Subject: Humanoid robot for road running

Hello,

We run a robot athletics programme and need a two-legged humanoid that can run a half marathon on the road. University teams will buy the same machine for gait research. We expect to sell 100 a year and want to build each for about €50,000.

It should run at 2.5 m/s on dry, dusty asphalt, for at least 20 minutes between battery changes. It must take two of our packs in series, 57.6 V together. Each is 28.8 V, 15 Ah and 40 A, and measures 76 x 120 x 172 mm. The pit crew changes them without tools.

Our gait software addresses nineteen driven joints: one in the waist, five in each leg and four in each arm. Ready to race, the robot should weigh 50 kg, because two people lift it. It has to walk through a doorway 2.0 m high and 0.8 m wide. Each hand end carries up to 2 kg with the arm held straight out. We don't need fingers.

It also carries our lidar (65 x 65 x 60 mm, all-round view), our depth camera (90 x 25 x 25 mm, watching the road ahead of the feet), two satellite antennas of 84 mm diameter and a race number on the chest.

Race rules ask for a stop button on the robot and a radio stop. Either must cut drive power without help from a computer. The robot will fall now and then. Whatever softens the fall should be quick to replace by hand.

We are a normal robotics maker, with an assembly hall, an electronics bench and a small prototype shop. We buy castings, boards, sheet metal, forgings, plastics, composites, machining, rubber and finishing from regional suppliers.

Regards,
Programme manager

The designer's answer:

**What each footfall asks**

I size the legs for a landing at three times body weight. My mass estimate is about 57 kg, so the ground pushes with 3 x 57 x 9.81 = 1.68 kN.

- Knee: at 50 degrees of bend it stands 400 x sin 25 = 169 mm off the hip-to-ankle line, which takes 284 N m. The drawn stride bends it to 74 with the foot flat, which takes 404, over the knee's 360. It must stay within 64 under this load.
- Hip roll: a vertical leg stands 115.5 mm outside this axis, which takes 194 N m.
- Hip pitch: 220 N m lets the ground force pass 131 mm from the axis.
- Hip yaw: a fore-and-aft force of 500 N at 115.5 mm takes 58 N m.

**Nineteen joints from two drives**

A drive for each joint would fit best, but the cost aim favours few types. I use nine large units (107 x 74 mm) for waist, hips and knees, and ten small ones (80 x 64 mm) for ankles and arms.

Strain-wave gears start near 30:1, so a hip at 23 rad/s would spin its motor at 6,600 rpm. A bought two-stage planetary set of 15:1 needs 3,300. The large motor gives 16 N m peak:

- 15:1 gives 240 N m before losses, rated 220 for hips and waist.
- 25:1 gives 400 N m before losses, rated 360 for the knee.

The small motor gives 3.3 N m. At 25:1 that is 82 N m before losses, rated 75 at the shoulders and held to 59 at the ankle. At 10:1, arm yaw and elbow are rated 18. The waist's need is not settled yet. It takes the hip unit to avoid a third size.

A crossed roller bearing carries each output. The hip roll has the worst load, about 11 kN against a static rating of 24 kN. Dowels through carrier, flange and link carry torque, so no output relies on friction alone.

**Three drums at the pelvis**

The yaw axes stand 87.5 mm either side of the middle. A waist unit between them would need 107 mm. Moving the hips out would widen the stance by about 40 mm, so the waist unit stands above them in a cup. Each roll unit lies behind its hip, and a split clamp on its output holds the pitch unit.

**Keeping motors high on the leg**

A knee motor at the knee is simpler. Its bought parts alone weigh 1.4 kg, which adds 1.4 x 0.4² = 0.22 kg m² about the hip. I put it on the hip pitch axis. A 40 mm crank and a 400 mm rod drive an equal lever at the shin.

The rod sees 360 / 0.04 = 9 kN at best leverage. At both ends of travel the lever shrinks to 40 x cos 66 = 16 mm, so the controller limits the rod to 12 kN. A plain 15 x 13 mm bar in 7075 would buckle at 12.1 kN, so the middle is 17 mm square. A removable cheek supports the crank pin's outer end and runs in a needle bearing in the thigh cover.

The ankle unit lies across the shin, 105 mm below the knee. At +30 degrees its 28 mm crank meets the rod at 34 degrees, so the rod takes 59 / (0.028 x sin 34) = 3.75 kN. The rod is 12 mm thick in the middle, and I estimate that it buckles at 14.6 kN. Its ends stay 8 mm thick to pass the crank and its cover.

**Thigh, shin and foot**

The thigh is a 44 mm deep box in two milled halves. The rod leaves no room for screw bosses along most of the front, so nine 3 mm dowels in the front wall stop the halves sliding under twist. The shin is 26 mm wide, with a 12 mm floor behind its groove. The foot is a milled beam on two rubber pads, 40 mm wide.

**A trunk built round the packs**

The packs lie side by side above the waist, in a bay 121 mm high. They slide in from opposite sides until a catch snaps into the deck. I assume that your packs have this catch, a pull and slots for the dock's blades. Stacking them would raise the chest by about 120 mm. Above the deck, two 4 mm plates and two braces form a tower that holds the shoulder units, the power board and the motion computer. The second computer rides in a back pack.

The lidar stands on a bridge inside the head and rises through the dome. Hung under the crown, it would lose parts of the view ahead to the head's front ring and the camera. I assume that its lead leaves at the foot. The camera tilts 51 degrees down. Foam pads cover chest, shoulders, elbows, hips and pelvis, and a strap holds each rubber fist.

**Power, cables and stops**

Each joint has its own driver board, so a limb needs only one chain of supply and CAN. Cables pass through the hollow waist, hip pitch, knee and shoulder units. Sleeved loops cross hip yaw and roll. The stop button and the radio contact lie in series and hold the main switch shut. If either opens, the drives lose power.

**What 100 a year pays for**

Cast housings would need a tool for each variant and still need machined bores. I turn and mill them from 7075, and mill the leg links from it too. Frame plates are laser-cut or milled 6061. Small covers are printed in nylon powder without tools. Only the four large trunk covers earn injection moulds, and the two belly covers share one.

**Building and servicing it**

Each actuator is built on the bench. The yaw units go into the pelvis, followed by the waist unit, trunk, arms and head, then hips and legs. Cables are threaded before covers close. With the crank cheek off, the knee rod lifts from its pin. The foam pads sit on hook-and-loop tape.

**Check against the brief**

- Nineteen joints: met.
- Doorway: met. It stands 1,802 mm tall with the lidar, and about 542 mm wide over the elbow pads.
- 50 kg: missed, at about 56.7 kg by estimate. The weight is in bearings, motors and leg sections. Housings, leg links and frame must lose 6.7 kg, and their strength has to be worked out again.
- 57.6 V from the two packs: met.
- 2.5 m/s: to be tested. With 865 mm legs the hip needs 2.9 rad/s in stance and an estimated 9 in swing. The encoder chips may cap hips and waist at 20 rad/s and the knee at 12, below their rated 23 and 14.
- 20 minutes: to be tested. I expect 31 A on average, so 15 Ah lasts 29 minutes. A push-off draws 70 A for 0.1 s in one leg, and the 40 A packs must tolerate that. Until a test proves it, the controller holds their total to 40 A, which may cost speed.
- Half marathon: to be tested. At 21,098 / 2.5 = 8,440 s it needs five pairs of packs. The motors' heating over that time has to be worked out.
- Pack change without tools: met if you confirm the packs' catch, pull and slots, once the robot hangs in its hoist strap, since it sinks without packs, and the arm on that side is swung clear of the pack's way.
- 2 kg a hand: to be tested. The load takes 2 x 9.81 x 0.67 = 13 N m at the shoulder and the arm about 7, against 25 continuous.
- Antennas and number: met, at 84 mm and 154 x 150 mm. With the antennas on, the arms can't go straight overhead.
- Camera: not shown. Upright it aims 1,718 / tan 51 = 1,391 mm ahead, but at the drawn stride's 25 degree lean under 1,718 / tan 76 = 428 mm. Its mount's tilt must be reset for that.
- Lidar: met. Its foot is 34 mm high and stands 25 mm below the dome's top, so its window starts 9 mm above the dome, and only a raised arm reaches higher. This adds 35 mm of height and exposes it in a fall, so it needs a guard, which isn't drawn yet.
- Stops: met in the circuit, to be proved on each robot. There are no brakes, so the robot sinks when stopped, and it can topple onto whoever pressed the button. The leg drivers short their motors' windings when power goes, so that it sinks slowly, which has to be tested. That doesn't keep it from toppling, so the handle behind the head is closed into an eye for a hoist strap, which must hold the robot while anyone works beside it. The strap pulls between the handle's two M5 screws. If it catches the robot upright with 1.68 kN, neither screw takes more than that, where one of class 8.8 bears about 8. The top plate's rib below, 8 mm wide and 18 mm high with the plate, spans 104 mm and sees 1,680 x 104 / 4 / 432 = 101 MPa, where 6061 yields at about 240. A sideways lean of 30 degrees is worse: 840 N then pulls across, 86 mm above the plate, and the handle's foot reaches only 7 mm to the side of its screws. Each screw takes 840 x 86 / 7 / 2 + 1,455 / 2 = 5,900 N, and the rib sees (1,455 x 104 / 4 + 840 x 95 / 2) / 432 = 180 MPa. So the strap must be kept short enough that the robot can't lean further. A pull test has to prove the eye, upright and at that lean. On the road no hoist runs along, so the crew must stop it by radio, from further away than it is tall, and keep the button for when that fails. The robot can still fall on them then, so I must ask you whether a wheeled hoist may follow.
- Dust: to be tested. The actuators' output and rotor bearings are sealed and most of their cable ports closed with foam, but the knee rod's needle bearings are open and the robot is not weatherproof. Those bearings need seals, and the fan a filter.
- Falls: quick change by hand is met, except for the back pack's four bumpers, which are stuck on and need hook-and-loop tape too. Bonded fists and screwed pelvis bumpers would miss it, so the bumpers are foam on hook-and-loop tape like the other pads, and each fist pulls off once its strap is opened. Their protection is to be tested, and so is the strap's hold with 2 kg.
- €50,000: not costed, which takes suppliers' quotes before release. Two drive sizes, few moulds and bar stock serve it.

Known weak spots:

- The ankle's 59 N m holds a full landing only within 35 mm of its axis, so the foot must land flat. On the toe pad, at least 123 mm ahead, it bears 480 N at most, less than the robot weighs, so push-off from there needs a stronger ankle drive.
- The knee gives 360 N m only from about 10 to 92 degrees of bend, and 195 at the ends of its range.
- The cable through the hip pitch unit is a wear part.
- The small driver's transistors could overheat, so a board must be measured at rated torque before a lot is ordered.
- The encoder magnets' fields are calculated and not yet measured.

The model that follows has neither the 6.7 kg saving nor the other changes that I call needed above, and I won't release it before they are done.

design.py (build123d, millimetres) builds the pieces and their assembly, and ends with product, the parts list, where each made piece names the folder of its shop programs. Its other words: bodies: what moves as one, the first standing still; joins: how the copies of a body hold; joints: a tree, each at 0 in the pose drawn; loops: pins that close a linkage; couples: gears, screws, belts and cables; order: each copy with the way it comes from, and how far; show: about six seconds of the product at work; yearly: how many are made in a year; spec: the ratings, loads, sizes and flows of such a product; drives: what moves each axis; tools: tool points with their payload; balances: it walks, flies, swims or balances; harnesses: wires and cables with their ends, holds and runs, cut to length; tolerances: datums, sizes and fits that matter, by piece. Part 1 of 5:

FILE: design.py
"""Running humanoid with 19 axes, in its half-marathon trim. In each link's frame X is forward, Y left and Z up; handed pieces are drawn for the left side."""

import math
from bisect import bisect
from collections import defaultdict
from dataclasses import dataclass, replace
from functools import cache
from itertools import accumulate

from build123d import *


X, Y, Z = Vector(1, 0, 0), Vector(0, 1, 0), Vector(0, 0, 1)
SIDES = {"left": 1, "right": -1}

# ---- Skeleton, from the waist datum
HIP_OUT, HIP_DOWN, HIP_AHEAD, THIGH_OUT = 87.5, 174, 39.5, 115.5
THIGH, SHIN, SOLE = 400, 400, 65
SHOULDER, SHOULDER_RISE = (5.5, 155, 430), 25
ROLL_CENTRE = (-5.5, 56.5, -16.5)
YAW_DOWN, ELBOW_AHEAD, ELBOW_DOWN = 134, 18.5, 198
FOREARM, FOREARM_DROP = 338, 15

# Axis: range of the left side in degrees, gear ratio, rated and peak N m, rad/s.
# The controller keeps each axis in its range, and the limbs off the body; there are no hard stops.
AXES = {
    "waist": ((-135, 135), 15, 70, 220, 23),
    "hip yaw": ((-25, 25), 15, 70, 220, 23),
    "hip roll": ((-25, 25), 15, 70, 220, 23),
    "hip pitch": ((-180, 145), 15, 70, 220, 23),
    "knee": ((-15, 117), 25, 115, 360, 14),
    "ankle": ((-50, 30), 25, 25, 59, 9),
    "shoulder pitch": ((-164, 164), 25, 25, 75, 9),
    "shoulder roll": ((-19, 178), 25, 25, 75, 9),
    "arm yaw": ((-74, 255), 10, 10, 18, 20),
    "elbow": ((-72, 150), 10, 10, 18, 20),
}

LEAN = 25
POSE = {
    "waist": 0,
    "left hip yaw": -6, "left hip roll": -15, "left hip pitch": -102, "left knee": 78, "left ankle": -41,
    "right hip yaw": 4, "right hip roll": 4, "right hip pitch": 26, "right knee": 34, "right ankle": 2,
    "left shoulder pitch": 4, "left shoulder roll": 28, "left arm yaw": -8, "left elbow": -1,
    "right shoulder pitch": -50, "right shoulder roll": -23, "right arm yaw": -3, "right elbow": -8,
}


# ---- Actuators: the output face is z = 0 and the case lies below it
@dataclass(frozen=True)
class Size:
    name: str
    d: float
    length: float
    bearing: tuple  # sealed crossed roller bearing: bore, outside, width
    gear: tuple  # output stage: the ring's pitch circle, and the back of its rim
    nose: tuple  # first stage: the ring's outside, pitch circle and back
    lugs: tuple  # angles of the lugs that hold the ring gear's torque
    motor: tuple  # stator outside, air gap, magnet rotor's bore, stator's front
    ball: tuple  # rotor bearings: bore, outside
    tube: tuple  # cable tube: bore, outside
    mount: tuple  # case screws: count, thread, circle; pilot
    mount_pins: tuple  # two case dowels: diameter, length, top, angle to each side
    output: tuple  # output screws: count, thread, circle; pilot
    output_pins: tuple  # dowels through planet carrier, flange and link: count, diameter, length
    hub: float  # outside of what is bolted to the output
    room: float  # inside of the rear cover
    track: float  # radius of the rotor's encoder chip, and of its ring's rim
    land: tuple  # where the driver's bridge gives its heat to the end shield: inner radius, length, width
    posts: tuple  # angles of the driver board's screws
    phases: tuple  # angles of the stator's three pins
    ports: tuple  # angles of the sockets that face out
    inner_ports: tuple  # angles of the sockets that face the cable tube
    port_width: float
    plugs: tuple  # in a port: place across it, width, height

    r = property(lambda self: self.d / 2)
    shoulder = property(lambda self: BEARING_FRONT - self.bearing[2])
    back = property(lambda self: COVER_HEIGHT + SHIELD_RIM - self.length)
    board = property(lambda self: self.back - SHIELD_RIM - BOARD_GAP)
    board_r = property(lambda self: self.room / 2 - 0.5)
    post_r = property(lambda self: self.room / 2 - 5)
    phase_r = property(lambda self: self.room / 2 - 6)
    cover_r = property(lambda self: self.r - 2.4)
    output_track = property(lambda self: self.ball[0] / 2 + 1.5)  # radius of the output's encoder chip


# The hip roll bearing has the worst load: a 3 g landing with the hip's peak torque comes to 10.6 kN, against its static rating of 24 kN.
LARGE = Size("Large", 107, 74, bearing=(60, 90, 13), gear=(82, -30.5), nose=(68, 62, -40), lugs=(45, 135, 225, 315), motor=(98, 80, 72, -32.5), ball=(20, 27), tube=(13, 15),
             mount=(8, 5, 98, 82), mount_pins=(5, 16, 3, 90), output=(8, 6, 50, 24), output_pins=(4, 6, 20), hub=74, room=96, track=21, land=(24, 13.5, 36),
             posts=(0, 135, 225), phases=(166, 180, 194), ports=(45, -45), inner_ports=(115, -115), port_width=28, plugs=((-3.7, 16, 8.7), (8.4, 6, 4.6)))  # XT60 and JST GH
SMALL = Size("Small", 80, 64, bearing=(50, 66, 8), gear=(60, -24), nose=(56, 50, -29), lugs=(60, 120, 240, 300), motor=(70, 48, 40, -30), ball=(15, 21), tube=(9, 11),
             mount=(6, 3, 72, 62), mount_pins=(3, 12, 2, 76), output=(6, 4, 38, 18), output_pins=(3, 4, 16), hub=54, room=70, track=16, land=(18.5, 5.5, 26),
             posts=(32, 148, 300), phases=(68, 90, 112), ports=(0,), inner_ports=(180,), port_width=18, plugs=((0, 13.4, 4.8), (0, 5, 8.7)))  # Micro-Fit 3.0 in one row, and its latch
MOUNT_FACE, CASE_FRONT, BEARING_FRONT, FLANGE, PILOT_HEIGHT, PIN_PROUD = -1, -4, -5, 6, 3, 4.5
NIP, LABYRINTH = 0.2, 0.5  # the gap that lets the screws clamp each ring of the output bearing, and the gap in front of its seal
LUG, CARRIER_PLATE, STATOR_KEY = (9, 7), 2.5, (2, 6)
LUG_PLAY = 0.2  # across a slot; the clamp ring holds the ring gear fast through the bearing, and the lugs back it up
DOWEL_PLAY, DOWEL_POSITION = 0.05, 0.04  # a dowel is tight in one piece, and the other slips over it; the zone in which each hole of a pattern lies
BALL_WIDTH, SHIELD_RIM, BOARD_GAP, BOARD, COVER_HEIGHT, COVER_END = 4, 1.5, 2.5, 1.6, 14, 1.2
ENCODER_GAP, GAP_PAD, PORT_SEAL, PHASE_PIN, PHASE_HOLE = 1.2, 1, 3, 2.1, 2.4
CHIP_PAST_RIM = 0.75  # the output's encoder chip lies outside its ring's rim, where the field turns evenly in the board's plane
SOCKET_IN, SOCKET_PEG = (9.9, 4), (4.32, 2.35)  # Micro-Fit 3.0: the pins of an outer and an inner socket from the board's rim; its pegs, ahead and aside
ANKLE_OUTLET, INNER_CAN = 80, 45  # on the large driver: angles of the ankle's socket and of the inner CAN sockets
SLIP, LOOSE, SNUG, PRESS, GLUE, LEAD = 0.04, 0.1, 0.02, 0.04, 0.06, 0.5  # on the diameter; LEAD is the usual lead-in chamfer
CUP_D, CUP_FLOOR, CUP_RIM, CUP_COLLAR, CUP_KEY, CUP_PLAY = 113, 7, -21.5, 1.5, (6, 8), 0.06  # the rim is counted from the output of the unit in the cup

# ---- Pelvis and hips
PELVIS_R, PELVIS_TOP, PELVIS_BOTTOM, PELVIS_EDGE, YAW_FACE, LID = 60, -10, -91, 8, -86, 2
ROLL_FACE, BRACKET_R, BRACKET_PLATE, BRACKET_COLLAR, BRACKET_TOP = -30, 58, 8, 14, 13
PITCH_PORT_UP, HIP_KEY, SHOULDER_KEY = 270, (8, 16, 4.5), (5, 8, 4)  # a dowel locates each clamped housing: diameter, length, depth in it
TIE_EAR, TIE_R, TIE_SHEET, LEG_BUNDLE = (82, 10), 77, 1.5, 7.8  # ears that the hip cables are tied to: reach and width, the tie's place
CRADLE_R, CRADLE_HALF, CRADLE_EAR, CLAMP_GAP = 60, 16, 62, 1
BUMPER = [(-88, -38, 38, -18, 18, 3, 0), (-50, -39, 39, -19, 19, 3, 0), (50, -39, 39, -19, 19, 3, 0), (88, -38, 38, -18, 18, 3, 0)]

# ---- Legs; an outline is a belt round circles (x, z, radius), with a negative radius where it is hollow
THIGH_HALF, THIGH_WALL, THIGH_SKIN, THIGH_EDGE, THIGH_MOUTH = 22, 4, 3.5, 8, 42
THIGH_OUTLINE = [(0, 0, 64), (-62, -110, -40), (4, -THIGH, 26), (25, -365, 30), (115, -90, -60)]
THIGH_BOSSES = [(55.5, -34), (-40, 40), (-43, -43), (-13, -150), (-13, -300)]
THIGH_DOWELS, THIGH_GROMMET = [(-57, 0), (-13, -225), (-13, -350)], (-4, -338)
THIGH_FRONT = THIGH_OUTLINE[3][0] + THIGH_OUTLINE[3][2]
THIGH_FRONT_WALL, THIGH_LEDGE, THIGH_LEDGE_TOP = 5, 4, -230  # toward the knee a ledge fills the corner behind the rounded front edge
SEAM_DOWEL, SEAM_TOP, SEAM_PITCH, SEAM_COUNT = (3, 12), -100, 30, 9  # the rod leaves no room for bosses in front: dowels in the wall close the box against twist
BEAM_DOWEL_POSITION = 0.045  # the zone of the thigh beam's holes, whose pattern is the longest
KNEE_FACE, KNEE_CRANK, KNEE_LEVER_UP, KNEE_PIN = -16, 40, 51, 15
ROD_EYE, ROD_SHANK, ROD_SWELL, ROD_SWELL_SPAN, FORK = 33, 15, 17, (85, 340), 13.4  # peak torque puts 9 kN on the rod; toward the ends of the range the controller lowers the peak, to 12 kN on the rod
NEEDLE, PIN_SEAT = (12, 24, 13), 11.95  # bearing series 4901; the reamed hole that grips a link pin
CRANK_BEARING, CRANK_RACE, CRANK_BEARING_AT, CRANK_BOSS, CRANK_BOSS_TOP = (25, 37, 12), 30, 13.7, 48, 26  # HK3012 and its inner ring, which take 58% of the rod's force
CRANK_JOURNAL, RACE_CAP, RACE_CAP_SPIGOT = CRANK_BEARING[0] + SNUG, (29, 0.8), (14, 4)  # a light press leaves the bearing its play, and a cap clamps the inner ring: diameters and heights
BRIDGE_R, BRIDGE_WIDTH, BRIDGE_HOLES = 40.5, 15, (40, 59, 78, 97, 116)  # the bow that joins the knee crank to its cheek
ANKLE_BUSH, ANKLE_FORK, ANKLE_PLAY = (12, 14, 20, 6), 16, 0.1  # flanged bush ISO 3547: bore, outside, flange, length
SHIN_HALF, SHIN_TOP, SHIN_BACK, SHIN_FRONT, SHIN_EDGE = 13, -42, -14, 38, 2
SHIN_WEB = 12  # the floor of the shin's groove takes its twist
ANKLE_UNIT, ANKLE_FACE, ANKLE_CRANK, ANKLE_LEVER_DOWN = (-30, -105), 8, 28, 20
ROD_BUSH, ROD_PLAY = (10, 12, 8), 0.3  # wrapped bush ISO 3547: bore, outside, length
ANKLE_ROD_EYE, ANKLE_ROD_SHANK = 19, 15
ANKLE_SWELL, ANKLE_SWELL_ROOT, ANKLE_ROD_NECK = 12, 6, 50  # the rod's middle: thickness and root radius; the length of its thin ends, which pass under the crank cover
ANKLE_PORT_UP = 120
FOOT_HALF, HEEL, TOE, PAD_LENGTH, PAD_WIDTH, PAD_LIP = 17, (-75, -42), (155, -54), 64, 40, 4
FOOT_OUTLINE = [(0, 0, 17), (-68, 50, -62), (-97, -27, 8), (-101, -38, 4), (104, -52, -10), (127, -50, 4), (181, -50, 4), (177, -37, 8), (80, 92, -104)]
HIP_PAD = [(77, 30), (36, 73), (-36, 73), (-75, 32), (-75, -60), (-48, -108), (70, -112), (80, -60)]
HIP_PAD_STEPS = [(-20, 1), (20, 0.97), (34, 0.82), (40, 0.58)]  # y, and the share of the outline there
THIGH_BAND, BAND = (-255, -183), 1.5

# ---- Torso; rows are z, back, front, half width, fullness
TRUNK = [(-2, -64, 64, 86, 3.4), (16, -77, 77, 98, 4), (45, -88, 88, 102, 4.2), (80, -98, 98, 105, 4.5), (150, -103, 103, 108, 4.5), (215, -103, 103, 110, 4.5)]
CHEST = [(215.5, -103, 103, 110, 4.5), (290, -103, 103, 117, 4.2), (370, -103, 103, 140, 3.6), (425, -101, 101, 147, 3.4), (470, -84, 88, 134, 3.2), (505, -58, 66, 108, 3.4)]
WALL, DRAFT, SEAM, TRUNK_FLAT, SHOULDER_FACE = 2.5, 1, 0.2, 100, -9
COVE, SHUT_OFF = WALL / 2, 3  # radius of a moulding's inside corners; degrees from the pull at which its cavity shuts on the core
CHEST_BAR, CHEST_BAR_UP, CHEST_STRAP = (166, 18), 460, (44, 20)
WAIST_FACE = PELVIS_TOP + CUP_FLOOR + LARGE.length
PLATE, FRAME_SHEET, CAGE, CAGE_HALF, DECK, TOP, TOP_PLATE = 8, 4, 85, 60, 203, 505, 6
TOWER_HALF, TOWER_EDGE, RIB, NYLON_FOOT = 45, 75, 12, 7
SIDE_PLATE, SIDE_SHEET, BASE_HALF, BRACE, BRACE_ENDS = (-6, 60), 3, 89, (66, 74), (344, 225)  # side plates and braces take the fore-and-aft load
TOWER = (SHOULDER[0] - TOWER_HALF, SHOULDER[0] + TOWER_HALF)
TOWER_TIES = [("battery", 0, 240, Y, 12.4), ("left arm", 52, 288, Z, 3.8), ("right arm", -52, 288, Z, 3.8), ("lidar", 42, 455, Z, 5.4), ("camera", -42, 455, Z, 4), ("stop", -12, 362, Z, 3.3)]  # cable, y, z, way, bundle
CROWN = TOP + TOP_PLATE
BATTERY, BATTERY_AT, DOCK_AT = (76, 172, 120), (46.5, 14), (32, -72.5)  # a pack can be pushed 0.5 past its catch
LEAD_WAY = (16, 44, -64)  # the deck's notch for a dock's leads
COMPUTER, COMPUTER_UP, FAN_UP = (112, 116, 36), 300, 420
POWER_BOARD, POWER_BOARD_UP, POWER_BOARD_GAP, POWER_HOLES = (128, 110), 288, 6, (116, 98)
PACK = [(105, -88, 88, -165, -35, 3.5, -100), (190, -96, 96, -178, -22, 3.5, -100), (370, -96, 96, -180, -20, 3.5, -100), (450, -88, 88, -165, -35, 3.5, -100)]
PACK_TAB = (86, (-166, 225), (-166, 380))
CHEST_PAD, CHEST_PAD_UP, BIB, BIB_UP = (180, 256, 20), 286, (154, 150, 0.5), 274
ANTENNA, ANTENNA_D, ANTENNA_TILT = (2, 146, 533), 84, 6  # race fittings: while they are on, an arm must not be raised straight overhead
STOP_AT, RADIO_AT, RADIO_LEAD, TOP_GROMMETS = (-19, 56), (-27, -37), (-24, -37), [(4, 70), (4, -70)]

# ---- Head; the dome's rows are as the torso's
DOME = [(660, -28, 125, 59, (3, 2.4)), (668, -28, 125, 59, (3, 2.4)), (728, -28, 125, 59, (3, 2.4))]
DOME_RISE, HEAD_BAND = 44, (668, 683)
NECK = [(CROWN + 3, -8, 52, 34, 3), (535, 8, 66, 29, 3), (560, 26, 82, 26, 3), (586, 46, 92, 24, 3)]
NECK_MOUTH = (599, 56, 97, 23, 3)  # the room in the neck runs on at its slope, so that the wall stays even to the rim
LIDAR_AT, CAMERA_AT, CAMERA_DOWN = (28, 0, 700), (80, 0, 679), 51

# ---- Arms; the upper arm's rows are the depth below the yaw output, back, front, inner, outer
PITCH_FACE, SADDLE_HEEL, SADDLE_FLOOR, MOUNT_DEPTH, ARM_ROLL_FACE = -44, -7, 1.5, 30, 24  # the pitch unit lies inside the chest
SHOULDER_PAD = [(10, -56, 56, -42, 25, 3), (16, -55, 55, -42, 25, 3), (58, -54, 54, -42, 25, 3)]
CLAMP_R, CLAMP_SPAN, CLAMP_EAR, CLAMP_KEY_AT = 44.5, (-24, 20), 47, -19
YOKE_D, YOKE_TOP, YOKE_FLOOR, YOKE_BOTTOM, YOKE_FRONT, YOKE_BACK = 88, -60, -69, -128, 35, -45
ELBOW_FACE, SPINE_WEB, SPINE_HALF, ELBOW_D, ELBOW_END, ELBOW_PORT_UP = -23, 5, 18, 88, 48, 120
UPPER_ARM = [(2, -33, 33, -34, 33, 3, 0), (40, -30, 30, -33, 30, 3.2, 0), (90, -29, 28, -33, 31, 3.3, 0), (140, -31, 29, -33, 45, 3.4, 0), (185, -28, 34, -33, 46, 3.4, 0)]
ELBOW_PLATE, ELBOW_PLATE_DOWN = 10, 12
SHELL_SLOT, SHELL_SLOT_AT, SHELL_SLOT_TOP = (6, 10), (22, -28), -100
FOREARM_ROWS = [(46, -25, 25, -40, 0, 3), (85, -27, 27, -42, 8, 2.6), (140, -26, 26, -41, 11, 2.2), (190, -23, 23, -38, 8, 2), (230, -23, 23, -38, 8, 2), (270, -23, 23, -38, 8, 2)]
WRIST_D, WRIST_BAND, FIST_D, FIST_STRAP = 46, (200, 252), 66, (-14, -2)  # the strap lies in a groove of the fist's cuff

# ---- Sockets: the nets on a limb's daisy chain, and the power board's sockets with their places on it
VOLTS = 57.6
SUPPLY, CAN, CHAIN = ["GND", "VBUS"], ["CANH", "CANL"], ["VBUS", "GND", "CANH", "CANL"]  # XT60, JST GH, Micro-Fit 3.0
ANKLE_FEED = ["VANKLE", *CHAIN[1:]]


def branch(nets, number):
    return [net if net == "GND" else f"{net}{number}" for net in nets]


POWER_SOCKETS = {
    "J1": (42.5, -40, ["GND", "PACK"]),
    "J2": (10.5, -41, branch(SUPPLY, 1)), "J3": (-10.5, -41, branch(SUPPLY, 2)), "J4": (25, -42, branch(CHAIN, 3)), "J5": (-25, -42, branch(CHAIN, 4)),
    "J6": (-32, 47, ["+12VA", "CANH1", "CANH2", "CANH3", "CANH4", "GND", "CANL1", "CANL2", "CANL3", "CANL4"]),
    "J7": (36, 47, ["+12VB", "GND"]), "J8": (-8, 47, ["+12VA", "+12VA", "GND", "RUN"]), "J9": (14, 47, ["+12VA", "GND"]),
    "J10": (10, -50, branch(CAN, 1)), "J11": (-10, -50, branch(CAN, 2)), "J12": (25, 47, ["+12VB", "GND"]),
}


# ---- Flowing bodies
def cross_section(x, y0, y1, z0, z1, n, mid, slope, side):
    """The outline across X at x: y0 to y1 wide at height mid, z0 to z1 high. n: 2 an ellipse, 3 full, 6 nearly square; (above, below) if they differ. Both halves lean in from mid by slope, the draft."""
    y, half, edges = (y0 + y1) / 2, (y1 - y0) / 2, []
    for high, power in zip((z1 - mid, z0 - mid), n if isinstance(n, tuple) else (n, n)):
        if abs(high) < 1e-6:
            edges.append(Edge.make_line((x, y1, mid), (x, y0, mid)))
            continue
        lean = min(slope * abs(high), 0.6 * half)
        turns = [k * math.pi / 400 for k in range(401)]
        rise = [abs(math.sin(t)) ** (2 / power) if 0 < k < 400 else 0 for k, t in enumerate(turns)]
        fine = [Vector(x, y + (half - lean * r) * math.copysign(abs(math.cos(t)) ** (2 / power), math.cos(t)), mid + high * r) for t, r in zip(turns, rise)]
        run = [0, *accumulate((b - a).length for a, b in zip(fine, fine[1:]))]
        spots = [(bisect(run, s := run[-1] * k / 12) - 1, s) for k in range(1, 12)]
        points = [fine[0], *(fine[i] + (fine[i + 1] - fine[i]) * ((s - run[i]) / (run[i + 1] - run[i])) for i, s in spots), fine[-1]]
        ways = [Vector(0, -lean, way * high).normalized() * (run[-1] / 12) for way in (1, -1)]
        edges.append(Edge.make_spline(points, ways, parameters=list(range(13)), scale=False))
    return Wire([edges[side < 0], Edge.make_line((x, y0, mid), (x, y1, mid))] if side else edges)


def rounded(s, depth, how):
    """Rows that close the end s over depth: a "dome", a barrel about "y" or "z" (which narrows at its tip, for draft), or "flat" with an edge of that radius."""
    x, y0, y1, z0, z1, n, mid = s
    y, out = (y0 + y1) / 2, []
    for f in (0.12, 0.2, 0.3, 0.4, 0.5, 0.6, 0.7, 0.8, 0.87, 0.93, 0.97, 0.99, 1):
        fy, fz = {"dome": (f, f), "y": (1, f), "z": (f, 1 - (1 - f) ** 4 * 1.3), "flat": (1, 1)}[how]
        edge = abs(depth) * (1 - f) * (how == "flat")
        out.append((x + depth * (1 - math.sqrt(1 - f * f)), y + (y0 - y) * fy + edge, y + (y1 - y) * fy - edge, mid + (z0 - mid) * fz + edge, mid + (z1 - mid) * fz - edge, n, mid))
    return out


def even(rows):
    """Rows at even steps, on curves that pass through the given ones and never overshoot them: a loft through uneven sections bulges."""
    flat = [(*r[:5], *(r[5] if isinstance(r[5], tuple) else (r[5], r[5])), r[6]) for r in rows]
    steps = [math.hypot(b[0] - a[0], max(abs(v - u) for u, v in zip(a[1:5], b[1:5]))) for a, b in zip(flat, flat[1:])]
    rates = [[(v - u) / h for u, v in zip(a, b)] for a, b, h in zip(flat, flat[1:], steps)]
    slopes = [rates[0], *([2 * p * q / (p + q) if p * q > 0 else 0 for p, q in zip(a, b)] for a, b in zip(rates, rates[1:])), rates[-1]]
    out, count = [], min(max(round(sum(steps) / 15), 20), 40)
    for i in range(count):
        s, k = i * sum(steps) / (count - 1), 0
        while k < len(steps) - 1 and s > steps[k]:
            s, k = s - steps[k], k + 1
        t, h = s / steps[k], steps[k]
        r = [(1 + 2 * t) * (1 - t) ** 2 * a + t * (1 - t) ** 2 * h * p + t * t * (3 - 2 * t) * b + t * t * (t - 1) * h * q for a, b, p, q in zip(flat[k], flat[k + 1], slopes[k], slopes[k + 1])]
        out.append((*r[:5], (r[5], r[6]), r[7]))
    return out


def laid(rows, wall, start, end, past):
    rows = [(*r[:5], r[5] if len(r) > 5 else 2.5, r[6] if len(r) > 6 else (r[3] + r[4]) / 2) for r in rows]
    if wall:
        slope = lambda k, i: (rows[min(k + 1, len(rows) - 1)][i] - rows[max(k - 1, 0)][i]) / (rows[min(k + 1, len(rows) - 1)][0] - rows[max(k - 1, 0)][0])
        rows = [(r[0], *(r[i] + wall * math.hypot(1, slope(k, i)) * (1 if i % 2 else -1) for i in range(1, 5)), *r[5:]) for k, r in enumerate(rows)]
    for way, how in ((1, start), (-1, end)):
        first, rest = (rows[0], rows[1:]) if way > 0 else (rows[-1], rows[-2::-1])
        first = (first[0] + way * (wall if how else -past * bool(wall)), *first[1:])
        rows = ((rounded(first, way * max(how[0] - wall, 1), how[1]) if how else [first]) + rest)[::way]
    return even(rows)


def body(rows, wall=0.0, start=None, end=None, side=0, past=1.0, draft=1.5, at=Plane.XY):
    """A smooth solid along X through rows (x, y0, y1, z0, z1, n, mid); n and mid may be left off; mid = z0 (a flat bottom) is for solid bodies with square or dome ends only.
    start, end: (depth, "dome", "y", "z" or "flat") closes that end inside the first or last x, round or with an edge radius, and the next row lies further in than depth; None cuts it square and leaves it open.
    With wall: the room inside, which runs past an open end. side: 1 or -1 gives only what lies above or below mid; a room then reaches 1 past it, so that a half shell is the one less the other. at: where X, Y and Z lie."""
    rows = [(*r[:6], r[6] - side * bool(wall)) for r in laid(rows, wall, start, end, past)]
    near = [(rows[max(k - 1, 0)], rows[min(k + 1, len(rows) - 1)]) for k in range(len(rows))]
    steep = [min(math.hypot(1, max(abs(b[1] - a[1]), abs(b[2] - a[2])) / (b[0] - a[0])), 4) for a, b in near]
    return Solid.make_loft([at * cross_section(*r, math.tan(math.radians(draft)) * s, side) for r, s in zip(rows, steep)])


UPRIGHT = Plane((0, 0, 0), x_dir=Z, z_dir=X)


def upright(rows, mid=None):
    """Rows (z, back, front, half width, fullness) as body() takes them on the plane UPRIGHT."""
    return [(z, -half, half, back, front, n, (back + front) / 2 if mid is None else mid) for z, back, front, half, n in rows]


# ---- Sketches and features. A sketch across x is drawn in (y, z), across y in (x, z), across z in (x, y).
def polar(r, angle, *rest):
    return (r * math.cos(math.radians(angle)), r * math.sin(math.radians(angle)), *rest)


def circle_of(count, d, z):
    """A bolt circle whose holes straddle the x axis."""
    return [polar(d / 2, (k + 0.5) * 360 / count, z) for k in range(count)]


def corners_of(w, h, z):
    return [(u * w / 2, v * h / 2, z) for u in (-1, 1) for v in (-1, 1)]


def handed(v, side):
    v = Vector(v)
    return Vector(v.X, side * v.Y, v.Z)


def axes(origin, z, x, side=1):
    return Plane(handed(origin, side), x_dir=handed(x, side), z_dir=handed(z, side)).location


def raised(angle):
    """The direction so many degrees up from forward."""
    ahead, up = polar(1, angle)
    return Vector(ahead, 0, up)


def point(frame, p):
    return (frame * Pos(Vector(p))).position


def way(frame, v):
    return point(frame, v) - frame.position


def disc(d, *centres):
    with BuildSketch() as s:
        with Locations(*(centres or [(0, 0)])):
            Circle(d / 2)
    return s.sketch


def panel(w, h, r, *centres, turn=0):
    with BuildSketch() as s:
        with Locations(*(centres or [(0, 0)])):
            if not r:
                Rectangle(w, h, rotation=turn)
            elif 2 * r < min(w, h):
                RectangleRounded(w, h, r, rotation=turn)
            else:
                SlotOverall(max(w, h), min(w, h), rotation=turn + 90 * (h > w))
    return s.sketch


def shape(*corners):
    """A polygon, anticlockwise, through corners (u, v) or (u, v, radius)."""
    with BuildSketch() as s:
        Polygon(*[c[:2] for c in corners], align=None)
        for u, v, r in (c for c in corners if len(c) > 2):
            fillet(s.vertices().sort_by_distance((u, v, 0))[0], r)
    return s.sketch


def both_sides(*corners):
    """The shape whose right half rises through these corners."""
    return shape(*corners, *[(-u, *rest) for u, *rest in corners[::-1]])


def belt(*circles):
    """The outline of a belt laid anticlockwise round circles (u, v, radius); a negative radius is a hollow, 0 a corner."""
    runs = []
    for (u0, v0, r0), (u1, v1, r1) in zip(circles, circles[1:] + circles[:1]):
        a = math.atan2(v1 - v0, u1 - u0) + math.asin((r0 - r1) / math.hypot(u1 - u0, v1 - v0))
        out = Vector(math.sin(a), -math.cos(a))
        runs.append((Vector(u0, v0) + out * r0, Vector(u1, v1) + out * r1))
    with BuildSketch() as s:
        with BuildLine():
            for (start, end), (after, _) in zip(runs, runs[1:] + runs[:1]):
                Line(start, end)
                if (after - end).length > 1e-6:
                    TangentArc(end, after, tangent=end - start)
        make_face()
    return s.sketch


def flank(first, second):
    """The straight run of a belt between two circles: the angle that it faces, and its distance from the origin."""
    (u0, v0, r0), (u1, v1, r1) = first, second
    facing = math.degrees(math.atan2(v1 - v0, u1 - u0) + math.asin((r0 - r1) / math.hypot(u1 - u0, v1 - v0))) - 90
    return facing, Vector(u1, v1).dot(Vector(polar(1, facing))) + r1


def blend(sketch, r):
    """The sketch with every sharp corner rounded."""
    with BuildSketch() as s:
        add(sketch)
        ends = [(e @ t, e % t) for e in s.edges() for t in (0, 1)]
        meet = lambda v: [along for at, along in ends if (at - Vector(v)).length < 1e-4]
        fillet([v for v in s.vertices() if abs(meet(v)[0].dot(meet(v)[-1])) < 0.999], r)
    return s.sketch


def across(axis, at):
    return {"x": Plane.YZ.offset(at), "y": Plane.XZ.offset(-at), "z": Plane.XY.offset(at)}[axis]


def pad(axis, start, end, sketch, mode=Mode.ADD):
    """Extrudes the sketch along an axis, in the part being built."""
    extrude(across(axis, start) * sketch, end - start, dir={"x": X, "y": Y, "z": Z}[axis], mode=mode)


def pocket(axis, start, end, sketch):
    pad(axis, start, end, sketch, Mode.SUBTRACT)


def chamfered(profile):
    """The corners of a profile of (r, z) and (r, z, chamfer)."""
    corners = []
    for before, (r, z, *size), after in zip(profile[-1:] + profile[:-1], profile, profile[1:] + profile[:1]):
        here = Vector(r, z)
        corners += [here + (Vector(*p[:2]) - here).normalized() * size[0] for p in (before, after)] if size else [here]
    return [(p.X, p.Y) for p in corners]


def turned(profile, at=Location(), mode=Mode.ADD):
    """Revolves a profile about the z axis of a place, in the part being built."""
    with BuildSketch(Plane.XZ) as s:
        Polygon(*chamfered(profile), align=None)
    revolve((at * s.sketch).faces(), Axis(at.position, way(at, Z)), mode=mode)


def sleeve(bore, d, z0, z1, lead=0):
    edge = (lead,) if lead else ()
    return [(bore / 2, z0), (d / 2, z0, *edge), (d / 2, z1, *edge), (bore / 2, z1)]


def make_ring(bore, d, z0, z1, lead=0):
    with BuildPart() as p:
        turned(sleeve(bore, d, z0, z1, lead))
    return p.part


def mirrored(part):
    with BuildPart() as p:
        add(part)
        mirror(about=Plane.XZ, mode=Mode.REPLACE)
    return p.part


# ---- Holes and screws
PITCH = {2.5: 0.45, 3: 0.5, 4: 0.7, 5: 0.8, 6: 1}
CLEARANCE = {2.5: 2.9, 3: 3.4, 4: 4.5, 5: 5.5, 6: 6.6}
KEY = {2.5: 1.5, 3: 2, 4: 2.5, 5: 3, 6: 4}
INSERT = {3: 6, 4: 8}
HEADS = {
    "Cap": ("ISO4762", {2.5: (4.5, 2.5), 3: (5.5, 3), 4: (7, 4), 5: (8.5, 5), 6: (10, 6)}),
    "Button": ("ISO7380", {2.5: (4.7, 1.4), 3: (5.7, 1.65), 4: (7.6, 2.2), 5: (9.5, 2.75)}),
    "Countersunk": ("ISO10642", {d: (2.24 * d, 0.62 * d) for d in (3, 4, 5, 6)}),
}


@dataclass(frozen=True)
class Bore:
    """A hole from its mouth inward. kind: drill, tap, ream, well (flat bottom) or seat (bored); sink: the diameter of its 90 degree mouth."""

    at: Vector
    out: Vector
    d: float
    depth: float
    kind: str = "drill"
    blind: bool = False
    sink: float = 0

    core = property(lambda self: round(self.d - {"tap": PITCH.get(self.d), "ream": min(self.d - round(self.d), 0) + 0.2}.get(self.kind, 0), 2))
    drilled = property(lambda self: self.depth + {"tap": 2 * PITCH.get(self.d, 0), "ream": 0.8}.get(self.kind, 0) * self.blind)

    def on(self, frame, side=1):
        return replace(self, at=handed(point(frame, self.at), side), out=handed(way(frame, self.out), side))


def seat(at, out, d, depth):
    """A reamed or bored hole with a lead-in."""
    return Bore(Vector(at), out, d, depth, "ream" if d <= 18 else "seat", sink=d + 2 * LEAD)


def holes(bores):
    """Cuts the holes in the part being built."""
    tools = []
    for b in bores:
        mouth = [(b.sink / 2, 0), (b.d / 2, (b.d - b.sink) / 2)] if b.sink else [(b.d / 2, 0)]
        core = [(b.core / 2, -b.depth), (b.core / 2, -b.drilled)] if b.drilled > b.depth else []
        outline = [(0, 0), *mouth, (b.d / 2, -b.depth), *core, (0, -b.drilled - 0.18 * b.core * b.blind)]
        tools.append(Plane(b.at, z_dir=b.out).location * Solid.revolve(Face(Wire.make_polygon([(r, 0, z) for r, z in outline])), 360, Axis.Z))
    add(tools, mode=Mode.SUBTRACT)


@dataclass(frozen=True)
class Screws:
    """Like screws of one joint. grip: from under the head to where the thread starts; seats: (point under the head, way out)."""

    head: str
    d: float
    length: float
    grip: float
    seats: tuple

    def on(self, frame, side=1):
        return replace(self, seats=tuple((handed(point(frame, p), side), handed(way(frame, out), side)) for p, out in self.seats))

    def beyond(self, x):
        return replace(self, seats=tuple(s for s in self.seats if s[0].X > x))

    def with_mirror(self):
        return replace(self, seats=self.seats + self.on(Location(), -1).seats)

    def clear(self, depth=None, well=0, below=0):
        """Clearance holes, from so far below the head; well: the depth of a counterbore above it."""
        head = HEADS[self.head][1][self.d][0]
        sink = head if self.head == "Countersunk" and not below else 0
        return [Bore(p + out * well, out, math.ceil(2 * head + (4.2 if sink else 0.9)) / 2, well, "well") for p, out in self.seats if well] + [
            Bore(p - out * below, out, CLEARANCE[self.d], depth or self.grip - below, sink=sink) for p, out in self.seats]

    def tapped(self, through=0):
        depth = through or math.ceil(2 * (self.length - self.grip + 1.6 * PITCH[self.d])) / 2
        return [Bore(p - out * self.grip, out, self.d, depth, "tap", not through) for p, out in self.seats]

    def inserts(self):
        return [Bore(p - out * self.grip, out, self.d + 1, INSERT[self.d] + 1.5, "well") for p, out in self.seats]


def screws(head, d, length, grip, out, points):
    return Screws(head, d, length, grip, tuple((Vector(p), out) for p in points))


def make_screw(head, d, length):
    wide, high = HEADS[head][1][d]
    crown = {
        "Cap": [(d / 2, 0), (wide / 2, 0), (wide / 2, high, d / 10), (0, high)],
        "Button": [(d / 2, 0), (wide / 2, 0), (wide / 2, 0.25 * high), (0.42 * d, high), (0, high)],
        "Countersunk": [(d / 2, -high), (wide / 2, 0), (0, 0)],
    }[head]
    with BuildPart() as p:
        turned([(0, -length), (d / 2, -length, d / 10), *crown])
        with BuildSketch(Plane.XY.offset(crown[-1][1])):
            RegularPolygon(KEY[d] / 2, 6, major_radius=False)
        extrude(amount=-0.55 * high, mode=Mode.SUBTRACT)
    return p.part


def make_dowel(d, length):
    return make_ring(0, d, 0, length, LEAD)


def make_insert(d):
    return make_ring(d, d + 1, -INSERT[d], 0)


# ---- Actuator pieces
def case_screws(size, plate):
    """Through a link's plate and the clamp ring into the housing; without a plate, button heads on the ring."""
    count, d, circle, _ = size.mount
    length = {(5, 0): 12, (5, 5): 16, (5, 6): 16, (5, 8): 20, (3, 0): 10, (3, 4): 12, (3, 5): 16}[d, plate]
    return screws("Countersunk" if plate else "Button", d, length, plate + MOUNT_FACE - CASE_FRONT, Z, circle_of(count, circle, MOUNT_FACE + plate))


def case_pins(size, face, depth, blind=False, play=0):
    d, _, _, angle = size.mount_pins
    return [Bore(Vector(polar(size.mount[2] / 2, s * angle, face)), Z, d + play, depth, "ream", blind) for s in (1, -1)]


def case_holes(size, plate, frame):
    """What a plate needs to carry an actuator's case: pilot bore, screw holes and dowel holes."""
    return [b.on(frame) for b in [seat((0, 0, MOUNT_FACE), -Z, size.mount[3], plate), *case_screws(size, plate).clear(), *case_pins(size, MOUNT_FACE + plate, plate, play=DOWEL_PLAY)]]


def output_screws(size, plate):
    """Through a link's hub and the output flange into the steel planet carrier."""
    count, d, circle, *_ = size.output
    length = min(n for n in (20, 25, 30) if n >= plate + FLANGE + NIP + d)
    return screws("Countersunk", d, length, plate + FLANGE + NIP, Z, circle_of(count, circle, plate))


def output_pins(size, face, depth, out=Z, blind=False, play=0):
    count, d, _ = size.output_pins
    return [Bore(Vector(polar(size.output[2] / 2, k * 360 / count, face)), out, d + play, depth, "ream", blind) for k in range(count)]


def output_holes(size, plate, frame=Location(), well=0, bolts=None, bored=0):
    """What a hub needs to sit on an actuator's output: pilot bore, dowel holes and screw holes."""
    found = [seat((0, 0, 0), -Z, size.output[3], bored or plate), *output_pins(size, 0, PIN_PROUD + 0.5, -Z, True, DOWEL_PLAY)]
    return [b.on(frame) for b in found + (bolts or output_screws(size, plate)).clear(plate, well)]


def cover_screws(size, covered=True, under=0):
    grip = SHIELD_RIM + COVER_HEIGHT * covered + under
    return screws("Button", 2.5, 20 if covered else 6, grip, -Z, [polar(size.cover_r, size.ports[0] + 45 + 90 * k, size.back - grip) for k in range(4)])


def board_screws(size):
    return screws("Cap", 2.5, 6, BOARD, -Z, [polar(size.post_r, a, size.board - BOARD) for a in size.posts])


def cup_screws(size):
    """Radial screws of an actuator that is held by its rear end."""
    outside, length, z = (CUP_D, 10, CUP_RIM - 6) if size is LARGE else (YOKE_D, 8, size.back + 7)
    return Screws("Countersunk", 4, length, (outside - size.d) / 2, tuple((Vector(p), Vector(*p[:2]).normalized()) for p in circle_of(size.mount[0], outside, z)))


def radial_hole(size, angle, z, d, depth, blind=False):
    return Bore(Vector(polar(size.r, angle, z)), Vector(polar(1, angle)), d, depth, "ream", blind)


def stator_key(size):
    """Its pin stands in a notch of the stator, so that the stator's three pins meet their holes in the board."""
    return radial_hole(size, size.phases[1] + 180, size.motor[3] - 2, *STATOR_KEY)


CUP_KEYS = [radial_hole(LARGE, a, CUP_RIM - 4.5, CUP_KEY[0], CUP_KEY[1] - 2.8, True) for a in (0, 90, 180, 270)]
SHOULDER_KEY_TURN = math.degrees(math.atan2(ROLL_CENTRE[2], ROLL_CENTRE[1]))
HELD_BY = {  # the further holes of a housing that isn't held by a plate
    "plate": [],
    "cup": cup_screws(LARGE).tapped((LARGE.d - LARGE.bearing[1]) / 2 + 0.2) + CUP_KEYS,
    "yoke": cup_screws(SMALL).tapped((SMALL.d - SMALL.motor[0]) / 2 + 0.2),
    "hip clamp": [radial_hole(LARGE, a, LARGE.length + CUP_FLOOR - KNEE_FACE - THIGH_OUT, HIP_KEY[0], HIP_KEY[2] + 0.2, True) for a in (90, -90)],
    "shoulder clamp": [radial_hole(SMALL, s * SHOULDER_KEY_TURN, CLAMP_KEY_AT - ARM_ROLL_FACE, SHOULDER_KEY[0], (SMALL.d - SMALL.motor[0]) / 2 + 0.2) for s in (1, -1)],
}


def lugs(size, less=0):
    with BuildSketch() as s:
        for a in size.lugs:
            add(panel(LUG[0] - less, LUG[1] - less, LUG[1], polar(size.bearing[1] / 2, a), turn=a))
    return s.sketch


def housing_profile(size, held="plate"):
    """The ring gear and the output bearing lie in the front bore, the stator in the rear one."""
    bearing, stator, lip = size.bearing[1] / 2, size.motor[0] / 2, size.bearing[1] / 2 - 3
    collar = [(size.r, CUP_RIM), (CUP_D / 2, CUP_RIM), (CUP_D / 2, CUP_RIM + CUP_COLLAR, LEAD), (size.r, CUP_RIM + CUP_COLLAR)] * (held == "cup")
    return [(size.r, size.back, 0.3), *collar, (size.r, CASE_FRONT, LEAD), (bearing, CASE_FRONT, 0.3), (bearing, size.gear[1]), (lip, size.gear[1]), (lip, size.motor[3]), (stator, size.motor[3]), (stator, size.back, 0.3)]


def housing_holes(size, held="plate"):
    _, length, top, _ = size.mount_pins
    longest, pins = case_screws(size, 8 if size is LARGE else 5), case_pins(size, CASE_FRONT, length - top + CASE_FRONT, True) * (held != "hip clamp")
    return longest.tapped() + ring_screws(size).tapped() + cover_screws(size).tapped() + pins + [stator_key(size)] + HELD_BY[held]


@cache
def make_housing(size, held="plate"):
    with BuildPart() as p:
        turned(housing_profile(size, held))
        pocket("z", size.gear[1], CASE_FRONT, lugs(size))
        holes(housing_holes(size, held))
    return p.part


def clamp_ring_profile(size):
    bore, pilot, spigot, under = size.mount[3] / 2 - 1.5, (size.mount[3] - SLIP) / 2, (size.bearing[1] - SLIP) / 2, CASE_FRONT + NIP
    return [(bore, BEARING_FRONT), (spigot, BEARING_FRONT, 0.3), (spigot, under), (size.r - 0.1, under), (size.r - 0.1, MOUNT_FACE), (pilot, MOUNT_FACE), (pilot, 1, 0.3), (bore, 1, 0.3)]


def ring_screws(size):
    return screws("Countersunk", 3, 8, MOUNT_FACE - CASE_FRONT, Z, [polar(size.mount[2] / 2, a, MOUNT_FACE) for a in (0, 180)])


def clamp_ring_holes(size):
    return case_screws(size, 0).clear() + ring_screws(size).clear() + case_pins(size, MOUNT_FACE, MOUNT_FACE - CASE_FRONT, play=DOWEL_PLAY)


def make_clamp_ring(size):
    with BuildPart() as p:
        turned(clamp_ring_profile(size))
        holes(clamp_ring_holes(size))
    return p.part


def flange_profile(size):
    tube, spigot, land, pilot = size.tube[1] / 2, (size.bearing[0] - SLIP) / 2, size.bearing[0] / 2 + 3, (size.output[3] - SLIP) / 2
    rim = clamp_ring_profile(size)[0][0] - LABYRINTH
    return [(tube, -FLANGE, 0.3), (spigot, -FLANGE, 0.3), (spigot, BEARING_FRONT), (land, BEARING_FRONT), (land, CASE_FRONT), (rim, CASE_FRONT), (rim, 0, LEAD), (pilot, 0), (pilot, PILOT_HEIGHT, LEAD), (tube, PILOT_HEIGHT, 1.5)]


def flange_holes(size):
    return output_screws(size, 8).clear(below=8) + output_pins(size, 0, FLANGE)


def make_output_flange(size):
    with BuildPart() as p:
        turned(flange_profile(size))
        holes(flange_holes(size))
    return p.part


def ball_seats(size):
    """The rear faces of the two rotor bearings."""
    return size.back + 7.5, size.back + 1


def rotor_shaft_profile(size):
    front, bore, sun, web, journal = size.nose[2] - 2, size.tube[1] / 2 + 0.5, size.ball[0] / 2 - 0.5, (size.motor[2] - GLUE) / 2, (size.ball[0] - SLIP) / 2
    shoulder, end = ball_seats(size)[0] + BALL_WIDTH, size.back - 1
    return [(bore, end), (journal, end, 0.3), (journal, shoulder), (journal + 1.2, shoulder), (journal + 1.2, front - 4), (web, front - 4, 0.3), (web, front, 0.3), (sun, front, 0.3), (sun, front - 4), (bore, front - 4)]


def make_rotor_shaft(size):
    with BuildPart() as p:
        turned(rotor_shaft_profile(size))
    return p.part


def shield_profile(size):
    (front, rear), bore, spigot = ball_seats(size), (size.ball[1] - SNUG) / 2, (size.motor[0] - SLIP) / 2
    return [(bore, size.board), (size.r - 0.1, size.board), (size.r - 0.1, size.back), (spigot, size.back), (spigot, size.back + 1, 0.3), (bore + 3, size.back + 1), (bore + 3, front + BALL_WIDTH, LEAD), (bore, front + BALL_WIDTH, 0.3),
            (bore, front), (bore - 1, front), (bore - 1, rear + BALL_WIDTH), (bore, rear + BALL_WIDTH)]


def shield_holes(size):
    pins = [Bore(Vector(polar(size.phase_r, a, size.back - SHIELD_RIM)), -Z, 5, SHIELD_RIM + 1) for a in size.phases]
    return pins + cover_screws(size, False).clear() + board_screws(size).tapped(BOARD_GAP + SHIELD_RIM + 1)


def heat_land(size):
    inner, length, width = size.land
    return panel(length, width, 2, polar(inner + length / 2, size.phases[1]), turn=size.phases[1])


def make_end_shield(size):
    with BuildPart() as p:
        turned(shield_profile(size))
        pocket("z", size.board, size.board + BOARD_GAP, disc(size.d + 2) - disc(6, *[polar(size.post_r, a) for a in size.posts]))
        pad("z", size.board + GAP_PAD, size.board + BOARD_GAP, heat_land(size))
        holes(shield_holes(size))
    return p.part


def make_gap_pad(size):
    """Drawn as the board squeezes it. The large one passes the bridge's 8 W at rated torque with a rise of 3 K."""
    with BuildPart() as p:
        pad("z", size.board, size.board + GAP_PAD, heat_land(size))
    return p.part


def cover_profile(size):
    room, rim = size.room / 2, size.back - SHIELD_RIM
    return [(0, -size.length), (size.r, -size.length, 0.3), (size.r, rim), (room, rim), (room, COVER_END - size.length), (0, COVER_END - size.length)]


@cache
def make_rear_cover(size):
    with BuildPart() as p:
        turned(cover_profile(size))
        for a in size.ports:
            pocket("z", COVER_END - size.length, size.back, panel(20, size.port_width, 0, polar(size.r, a), turn=a))
        holes(cover_screws(size).clear(COVER_HEIGHT))
    return p.part


def make_port_seal(size, blank=False):
    """Closes a notch of the rear cover round its plugs: x runs across the port, and y from the board's parts toward the cover's floor."""
    floor, shield = size.length - COVER_END + size.board - BOARD, -BOARD - BOARD_GAP
    with BuildPart() as p:
        pad("z", 0, PORT_SEAL, panel(size.port_width, floor - shield, 0, (0, (floor + shield) / 2)))
        for aside, width, height in size.plugs * (not blank):
            pocket("z", 0, PORT_SEAL, panel(width, height + 0.4, 0, (aside, height / 2)))
    return p.part


def tube_profile(size):
    bore, outside, end = size.tube[0] / 2, (size.tube[1] - GLUE) / 2, size.board + ENCODER_GAP
    return [(bore, end, LEAD), (outside, end, 0.2), (outside, 0, 0.2), (bore, 0, LEAD)]


def make_cable_tube(size):
    with BuildPart() as p:
        turned(tube_profile(size))
    return p.part


def micro_fits(size):
    """Each Micro-Fit socket of a driver: the middle of its pins, and the angle that it faces."""
    outer, inner = (size.ports, size.inner_ports) if size is SMALL else ((), (ANKLE_OUTLET,))
    return [(polar(size.board_r - SOCKET_IN[0], a), a) for a in outer] + [(polar(size.board_r - SOCKET_IN[1], a), a + 180) for a in inner]


def make_driver_board(size):
    """Its parts face the rear cover, so it lies turned over about x. After test it gets a conformal coat, with the sockets masked."""
    pegs = [Vector(at) + polar(SOCKET_PEG[0], facing) + polar(SOCKET_PEG[1], facing + turn) for at, facing in micro_fits(size) for turn in (90, -90)]
    with BuildPart() as p:
        pad("z", 0, BOARD, disc(2 * size.board_r) - disc(size.tube[1] + 1))
        pocket("z", 0, BOARD, disc(2.7, *[polar(size.post_r, -a) for a in size.posts]))
        pocket("z", 0, BOARD, disc(3, *[(peg.X, -peg.Y) for peg in pegs]))
        pocket("z", 0, BOARD, disc(PHASE_HOLE, *[polar(size.phase_r, -a) for a in size.phases]))
    return p.part


def make_board_bush(size):
    """Keeps the wires off the edge of the board's hole."""
    hole, top = size.tube[1] / 2 + 0.5, size.board - BOARD
    with BuildPart() as p:
        turned([(hole - 0.8, top, LEAD), (hole, top), (hole, size.board), (hole + 0.6, size.board), (hole + 0.6, size.board + 0.8), (hole - 0.8, size.board + 0.8)])
    return p.part

def make_stator(size):
    """The large motor works at an air-gap shear of 23 kPa rated and 72 kPa peak."""
    (outside, gap, _, front), back, key = size.motor, size.back + 1.5, stator_key(size)
    with BuildPart() as p:
        turned(sleeve(outside - 6, outside - GLUE, back, front))
        turned(sleeve(gap + 0.5, outside - 6, back + 1.5, front - 1))
        with BuildSketch(Plane.XY.offset(back)):
            with PolarLocations((outside + gap) / 4 - 1, 12):
                Rectangle((outside - gap) / 2 - 5, gap / 8)
        extrude(amount=front - back - 0.5)
        pad("z", size.board - BOARD - 1, back + 3, disc(PHASE_PIN, *[polar(size.phase_r, a) for a in size.phases]))
        pocket("z", key.at.Z - key.d, front, panel(2 * key.depth + 0.4, key.d + SLIP, 0, (key.at.X, key.at.Y), turn=size.phases[1]))
    return p.part


def make_magnet_rotor(size):
    return make_ring(size.motor[2], size.motor[1] - 0.5, size.back + 3, size.motor[3] - 1)


@cache
def make_ring_gear(size):
    """Both stages' rings, drawn to their pitch circles, with the wall that keeps the grease from the motor."""
    (pitch, rim), (nose, first, back), outside, sun = size.gear, size.nose, (size.bearing[1] - SLIP) / 2, size.ball[0] / 2 + 0.3
    with BuildPart() as p:
        pad("z", rim, size.shoulder, lugs(size, LUG_PLAY) - disc(pitch + 2))
        turned([(sun, back), (nose / 2, back), (nose / 2, rim), (outside, rim), (outside, size.shoulder), (pitch / 2 + 0.2, size.shoulder), (pitch / 2 + 0.2, rim + 1),
                (first / 2 + 0.2, rim + 1), (first / 2 + 0.2, back + 1), (sun, back + 1)])
    return p.part


def carrier_threads(size):
    return output_screws(size, 8).tapped(CARRIER_PLATE - size.shoulder - FLANGE - NIP)


def carrier_pins(size):
    return output_pins(size, -FLANGE - NIP, size.output_pins[2] - PIN_PROUD - FLANGE - NIP, blind=True, play=LOOSE)


@cache
def make_planet_carrier(size):
    """The output carrier with both tiers of planets, drawn to their pitch circles."""
    bearing, tube, sun, face = size.bearing[0] / 2, size.tube[1], size.ball[0], -FLANGE - NIP
    plate, middle, (_, first, back) = size.shoulder - CARRIER_PLATE, size.gear[1] + 1.5, size.nose
    orbit = lambda count, pitch: circle_of(count, (pitch + sun) / 2, 0)
    with BuildPart() as p:
        turned([(tube / 2, plate), (bearing + 3, plate), (bearing + 3, size.shoulder), (bearing, size.shoulder), (bearing, face, LEAD), (tube / 2, face)])
        pad("z", middle - 1, plate, disc(sun / 3, *orbit(4, size.gear[0])))
        pad("z", middle, plate - 0.5, disc((size.gear[0] - sun) / 2 - 0.4, *orbit(4, size.gear[0])))
        turned(sleeve(tube + 1, first - 4, middle - 2, middle - 0.5))
        turned(sleeve(tube + 1, sun, middle - 0.5, plate - 0.5))
        pad("z", back + 1.5, middle - 2, disc((first - sun) / 2 - 0.4, *orbit(3, first)))  # the first stage's planets, whose carrier turns the second stage's sun
        holes(carrier_threads(size) + carrier_pins(size))
    return p.part


@cache
def make_sun_gear(size):
    """Its knurled shank is pressed into the rotor shaft."""
    back = size.nose[2]
    with BuildPart() as p:
        turned(sleeve(size.tube[1] + 1, size.ball[0], back - 2, size.gear[1] - 1))
        turned(sleeve(size.tube[1] + 1, size.ball[0] - 1 + PRESS, back - 5.5, back - 2))
    return p.part


def make_bearing_ring(bore, outside, width, outer):
    middle = (bore + outside) / 2
    return make_ring(*((middle + 0.05, outside) if outer else (bore, middle - 0.05)), 0, width)


def make_rotor_encoder(size):
    """Its ring has as many poles as the motor, and its rim runs over the chip: only there does their field turn in the board's plane.
    It dies away short of the chip that reads the output's two-pole ring. Each driver learns a table for both rings on the bench."""
    (shaft, seat_d), face = size.ball, size.board + ENCODER_GAP
    with BuildPart() as p:
        turned(sleeve(shaft + GLUE, shaft + 2.4, size.back, size.back + 1))
        turned(sleeve(shaft + GLUE, seat_d - 0.6, size.back - 1, size.back))
        turned(sleeve(shaft + 3.6, seat_d - 0.6, face, size.back - 1))
        turned(sleeve(seat_d - 0.6, 2 * size.track, face, face + 1))
    return p.part


def make_output_encoder(size):
    return make_ring(size.tube[1], 2 * (size.output_track - CHIP_PAST_RIM), size.board + ENCODER_GAP, size.back - 1.4)


# ---- Pelvis and hips
def yaw_unit(side):
    return axes((0, HIP_OUT, YAW_FACE), -Z, -X, side)


WAIST_CUP = axes((0, 0, PELVIS_TOP), Z, X)
CUP_PLATE = CUP_FLOOR + 1
WAIST_CUP_SCREWS = replace(output_screws(LARGE, CUP_PLATE), grip=CUP_PLATE).on(WAIST_CUP)
LID_SCREWS = screws("Button", 3, 8, LID, Z, [(x, y, PELVIS_TOP + LID) for x, y in ((56, 68), (-56, 72))]).with_mirror()
BUMPER_AT = [axes((s * PELVIS_R, 0, (PELVIS_TOP + PELVIS_BOTTOM) / 2), X * s, Y) for s in (1, -1)]
PELVIS_HOLES = [
    *case_holes(LARGE, 6, yaw_unit(1)), *case_holes(LARGE, 6, yaw_unit(-1)), *WAIST_CUP_SCREWS.tapped(24), *LID_SCREWS.tapped(),
    Bore(Vector(0, 0, PELVIS_TOP + PILOT_HEIGHT), Z, 18, 21, sink=20), *output_pins(LARGE, PELVIS_TOP, 24),
]


def pelvis_plan():
    return panel(2 * PELVIS_R, 2 * (HIP_OUT + PELVIS_R), PELVIS_R)


def pelvis_blank():
    with BuildPart() as p:
        pad("z", PELVIS_BOTTOM, PELVIS_TOP, pelvis_plan())
        fillet(p.edges().group_by(Axis.Z)[0], PELVIS_EDGE)
    return p.part


def make_pelvis():
    with BuildPart() as p:
        add(pelvis_blank())
        pad("z", PELVIS_TOP, PELVIS_TOP + PILOT_HEIGHT, disc(LARGE.output[3] - SLIP))
        pocket("z", YAW_FACE - MOUNT_FACE, PELVIS_TOP, disc(LARGE.d + 0.4, (0, HIP_OUT), (0, -HIP_OUT)))
        pocket("x", -PELVIS_R, PELVIS_R, panel(61, 58, 11, (0, -57)))  # cable room
        pocket("z", -32, PELVIS_TOP, shape((-57, -51, 7), (-37, -71), (-18, -55), (-38, -32, 7), (-38, 32, 7), (-18, 55), (-37, 71), (-57, 51, 7)))
        for side in SIDES.values():
            back, out = polar(PELVIS_R, 135)
            pocket("z", -24, PELVIS_TOP, panel(20, LARGE.port_width, 0, (back, side * (HIP_OUT + out)), turn=side * 135))
        holes(PELVIS_HOLES)
    return p.part


def tie_ear(centre, angle):
    """A tongue beside an actuator's port, waisted for a cable tie."""
    (reach, width), spot = TIE_EAR, lambda r, aside=0: tuple(Vector(centre) + polar(r, angle) + polar(aside, angle + 90))
    return panel(reach - LARGE.cover_r, width, 2, spot((reach + LARGE.cover_r) / 2), turn=angle) - disc(3.5, spot(TIE_R, width / 2), spot(TIE_R, -width / 2))


def make_pelvis_lid():
    with BuildPart() as p:
        pad("z", PELVIS_TOP, PELVIS_TOP + LID, pelvis_plan() + [tie_ear((0, s * HIP_OUT), s * 135) for s in (1, -1)] - disc(LARGE.hub + 2))
        holes(LID_SCREWS.clear())
    return p.part


def make_tie_ring():
    with BuildPart() as p:
        pad("z", -LARGE.length - TIE_SHEET, -LARGE.length, disc(LARGE.d + 3) + [tie_ear((0, 0), a) for a in LARGE.ports] - disc(LARGE.room - 6))
        holes(cover_screws(LARGE, under=TIE_SHEET).clear())
    return p.part


def make_pelvis_bumper():
    with BuildPart() as p:
        add(body(BUMPER, start=(16, "dome"), end=(16, "dome"), side=1))
    return p.part


def cup_profile():
    hub, bore, rim = LARGE.hub / 2, (LARGE.d + CUP_PLAY) / 2, CUP_FLOOR + LARGE.length + CUP_RIM
    pilot = LARGE.output[3] / 2
    return [(pilot, 0, LEAD), (hub, 0, LEAD), (hub, 2.5), (CUP_D / 2, 2.5, 2), (CUP_D / 2, rim, LEAD), (bore, rim, LEAD), (bore, CUP_PLATE), (pilot, CUP_PLATE, 2)]


CUP_UNIT = Pos(0, 0, CUP_FLOOR + LARGE.length)
CUP_SLOT_FLOOR = point(CUP_UNIT, CUP_KEYS[0].at).Z - CUP_KEY[0] / 2 - 0.5
CUP_HOLES = output_holes(LARGE, CUP_PLATE)[1:] + cup_screws(LARGE).on(CUP_UNIT).clear(4)


def cup_slots():
    """For the four dowels of the housing, which carry the torque."""
    return panel(12, CUP_KEY[0] + SNUG, 0, (LARGE.r, 0), (-LARGE.r, 0)) + panel(CUP_KEY[0] + SNUG, 12, 0, (0, LARGE.r), (0, -LARGE.r))


def make_drum_cup():
    """Its rim seats on the collar of the housing in it."""
    with BuildPart() as p:
        turned(cup_profile())
        pocket("z", CUP_SLOT_FLOOR, LARGE.length, cup_slots())
        holes(CUP_HOLES)
    return p.part


def roll_unit(side):
    return axes((ROLL_FACE, 0, 0), X, (0, 1, -1), side)


YAW_OUTPUT = axes((0, 0, HIP_DOWN + YAW_FACE), -Z, X)
YAW_SCREWS = output_screws(LARGE, BRACKET_TOP).beyond(-20)
YAW_BRACKET_HOLES = output_holes(LARGE, BRACKET_TOP, YAW_OUTPUT, bolts=YAW_SCREWS) + case_holes(LARGE, BRACKET_PLATE, roll_unit(1)) + [
    b.on(roll_unit(-1)) for b in case_pins(LARGE, MOUNT_FACE + BRACKET_PLATE, BRACKET_PLATE, play=DOWEL_PLAY)]


def make_yaw_bracket():
    face, top = ROLL_FACE + MOUNT_FACE, HIP_DOWN + YAW_FACE
    front, under, neck = face + BRACKET_PLATE, top - BRACKET_TOP, LARGE.hub / 2 + 2
    with BuildPart() as p:
        pad("x", face - BRACKET_COLLAR, front, belt((0, 0, BRACKET_R), (neck + 12, 66, -12), (neck, top - 6, 0), (-neck, top - 6, 0), (-neck - 12, 66, -12)))
        pad("z", under, top - 6, belt((0, 0, neck), (front, neck, 0), (front, -neck, 0)))
        pad("y", -neck, neck, panel(7, 7, 0, (front + 3.5, under - 3.5)) - disc(14, (front + 7, under - 7)))
        pad("z", top - 6, top, disc(LARGE.hub))
        pocket("x", face - BRACKET_COLLAR, face, disc(LARGE.d + 0.4))
        holes(YAW_BRACKET_HOLES)
    return p.part


SADDLE_PLATE = 10
ROLL_OUTPUT = axes((ROLL_FACE - HIP_AHEAD, 0, 0), X, (0, *polar(1, 22.5)))
CRADLE_SCREWS = screws("Cap", 5, 20, 11, X, [(10.5, y, z) for y, z, _ in corners_of(18, 2 * CRADLE_EAR, 0)])
HIP_SADDLE_HOLES = output_holes(LARGE, SADDLE_PLATE, ROLL_OUTPUT, well=20)[1:] + CRADLE_SCREWS.tapped() + [Bore(Vector(1 - LARGE.r, 0, 0), X, HIP_KEY[0], 13.5, "ream")]
HIP_CAP_HOLES = CRADLE_SCREWS.clear(10, well=22)
CAP_EAR, CAP_EAR_R = 12, 6
SADDLE_NECK, SADDLE_EAR = (ROLL_FACE - HIP_AHEAD + SADDLE_PLATE + 1, -LARGE.hub / 2 - 11, -11), (-14, -CRADLE_EAR, 6)
CAP_FLANK, SADDLE_FLANK = flank((CAP_EAR, -CRADLE_EAR, CAP_EAR_R), (0, 0, CRADLE_R)), flank(SADDLE_NECK, SADDLE_EAR)  # the lower flats
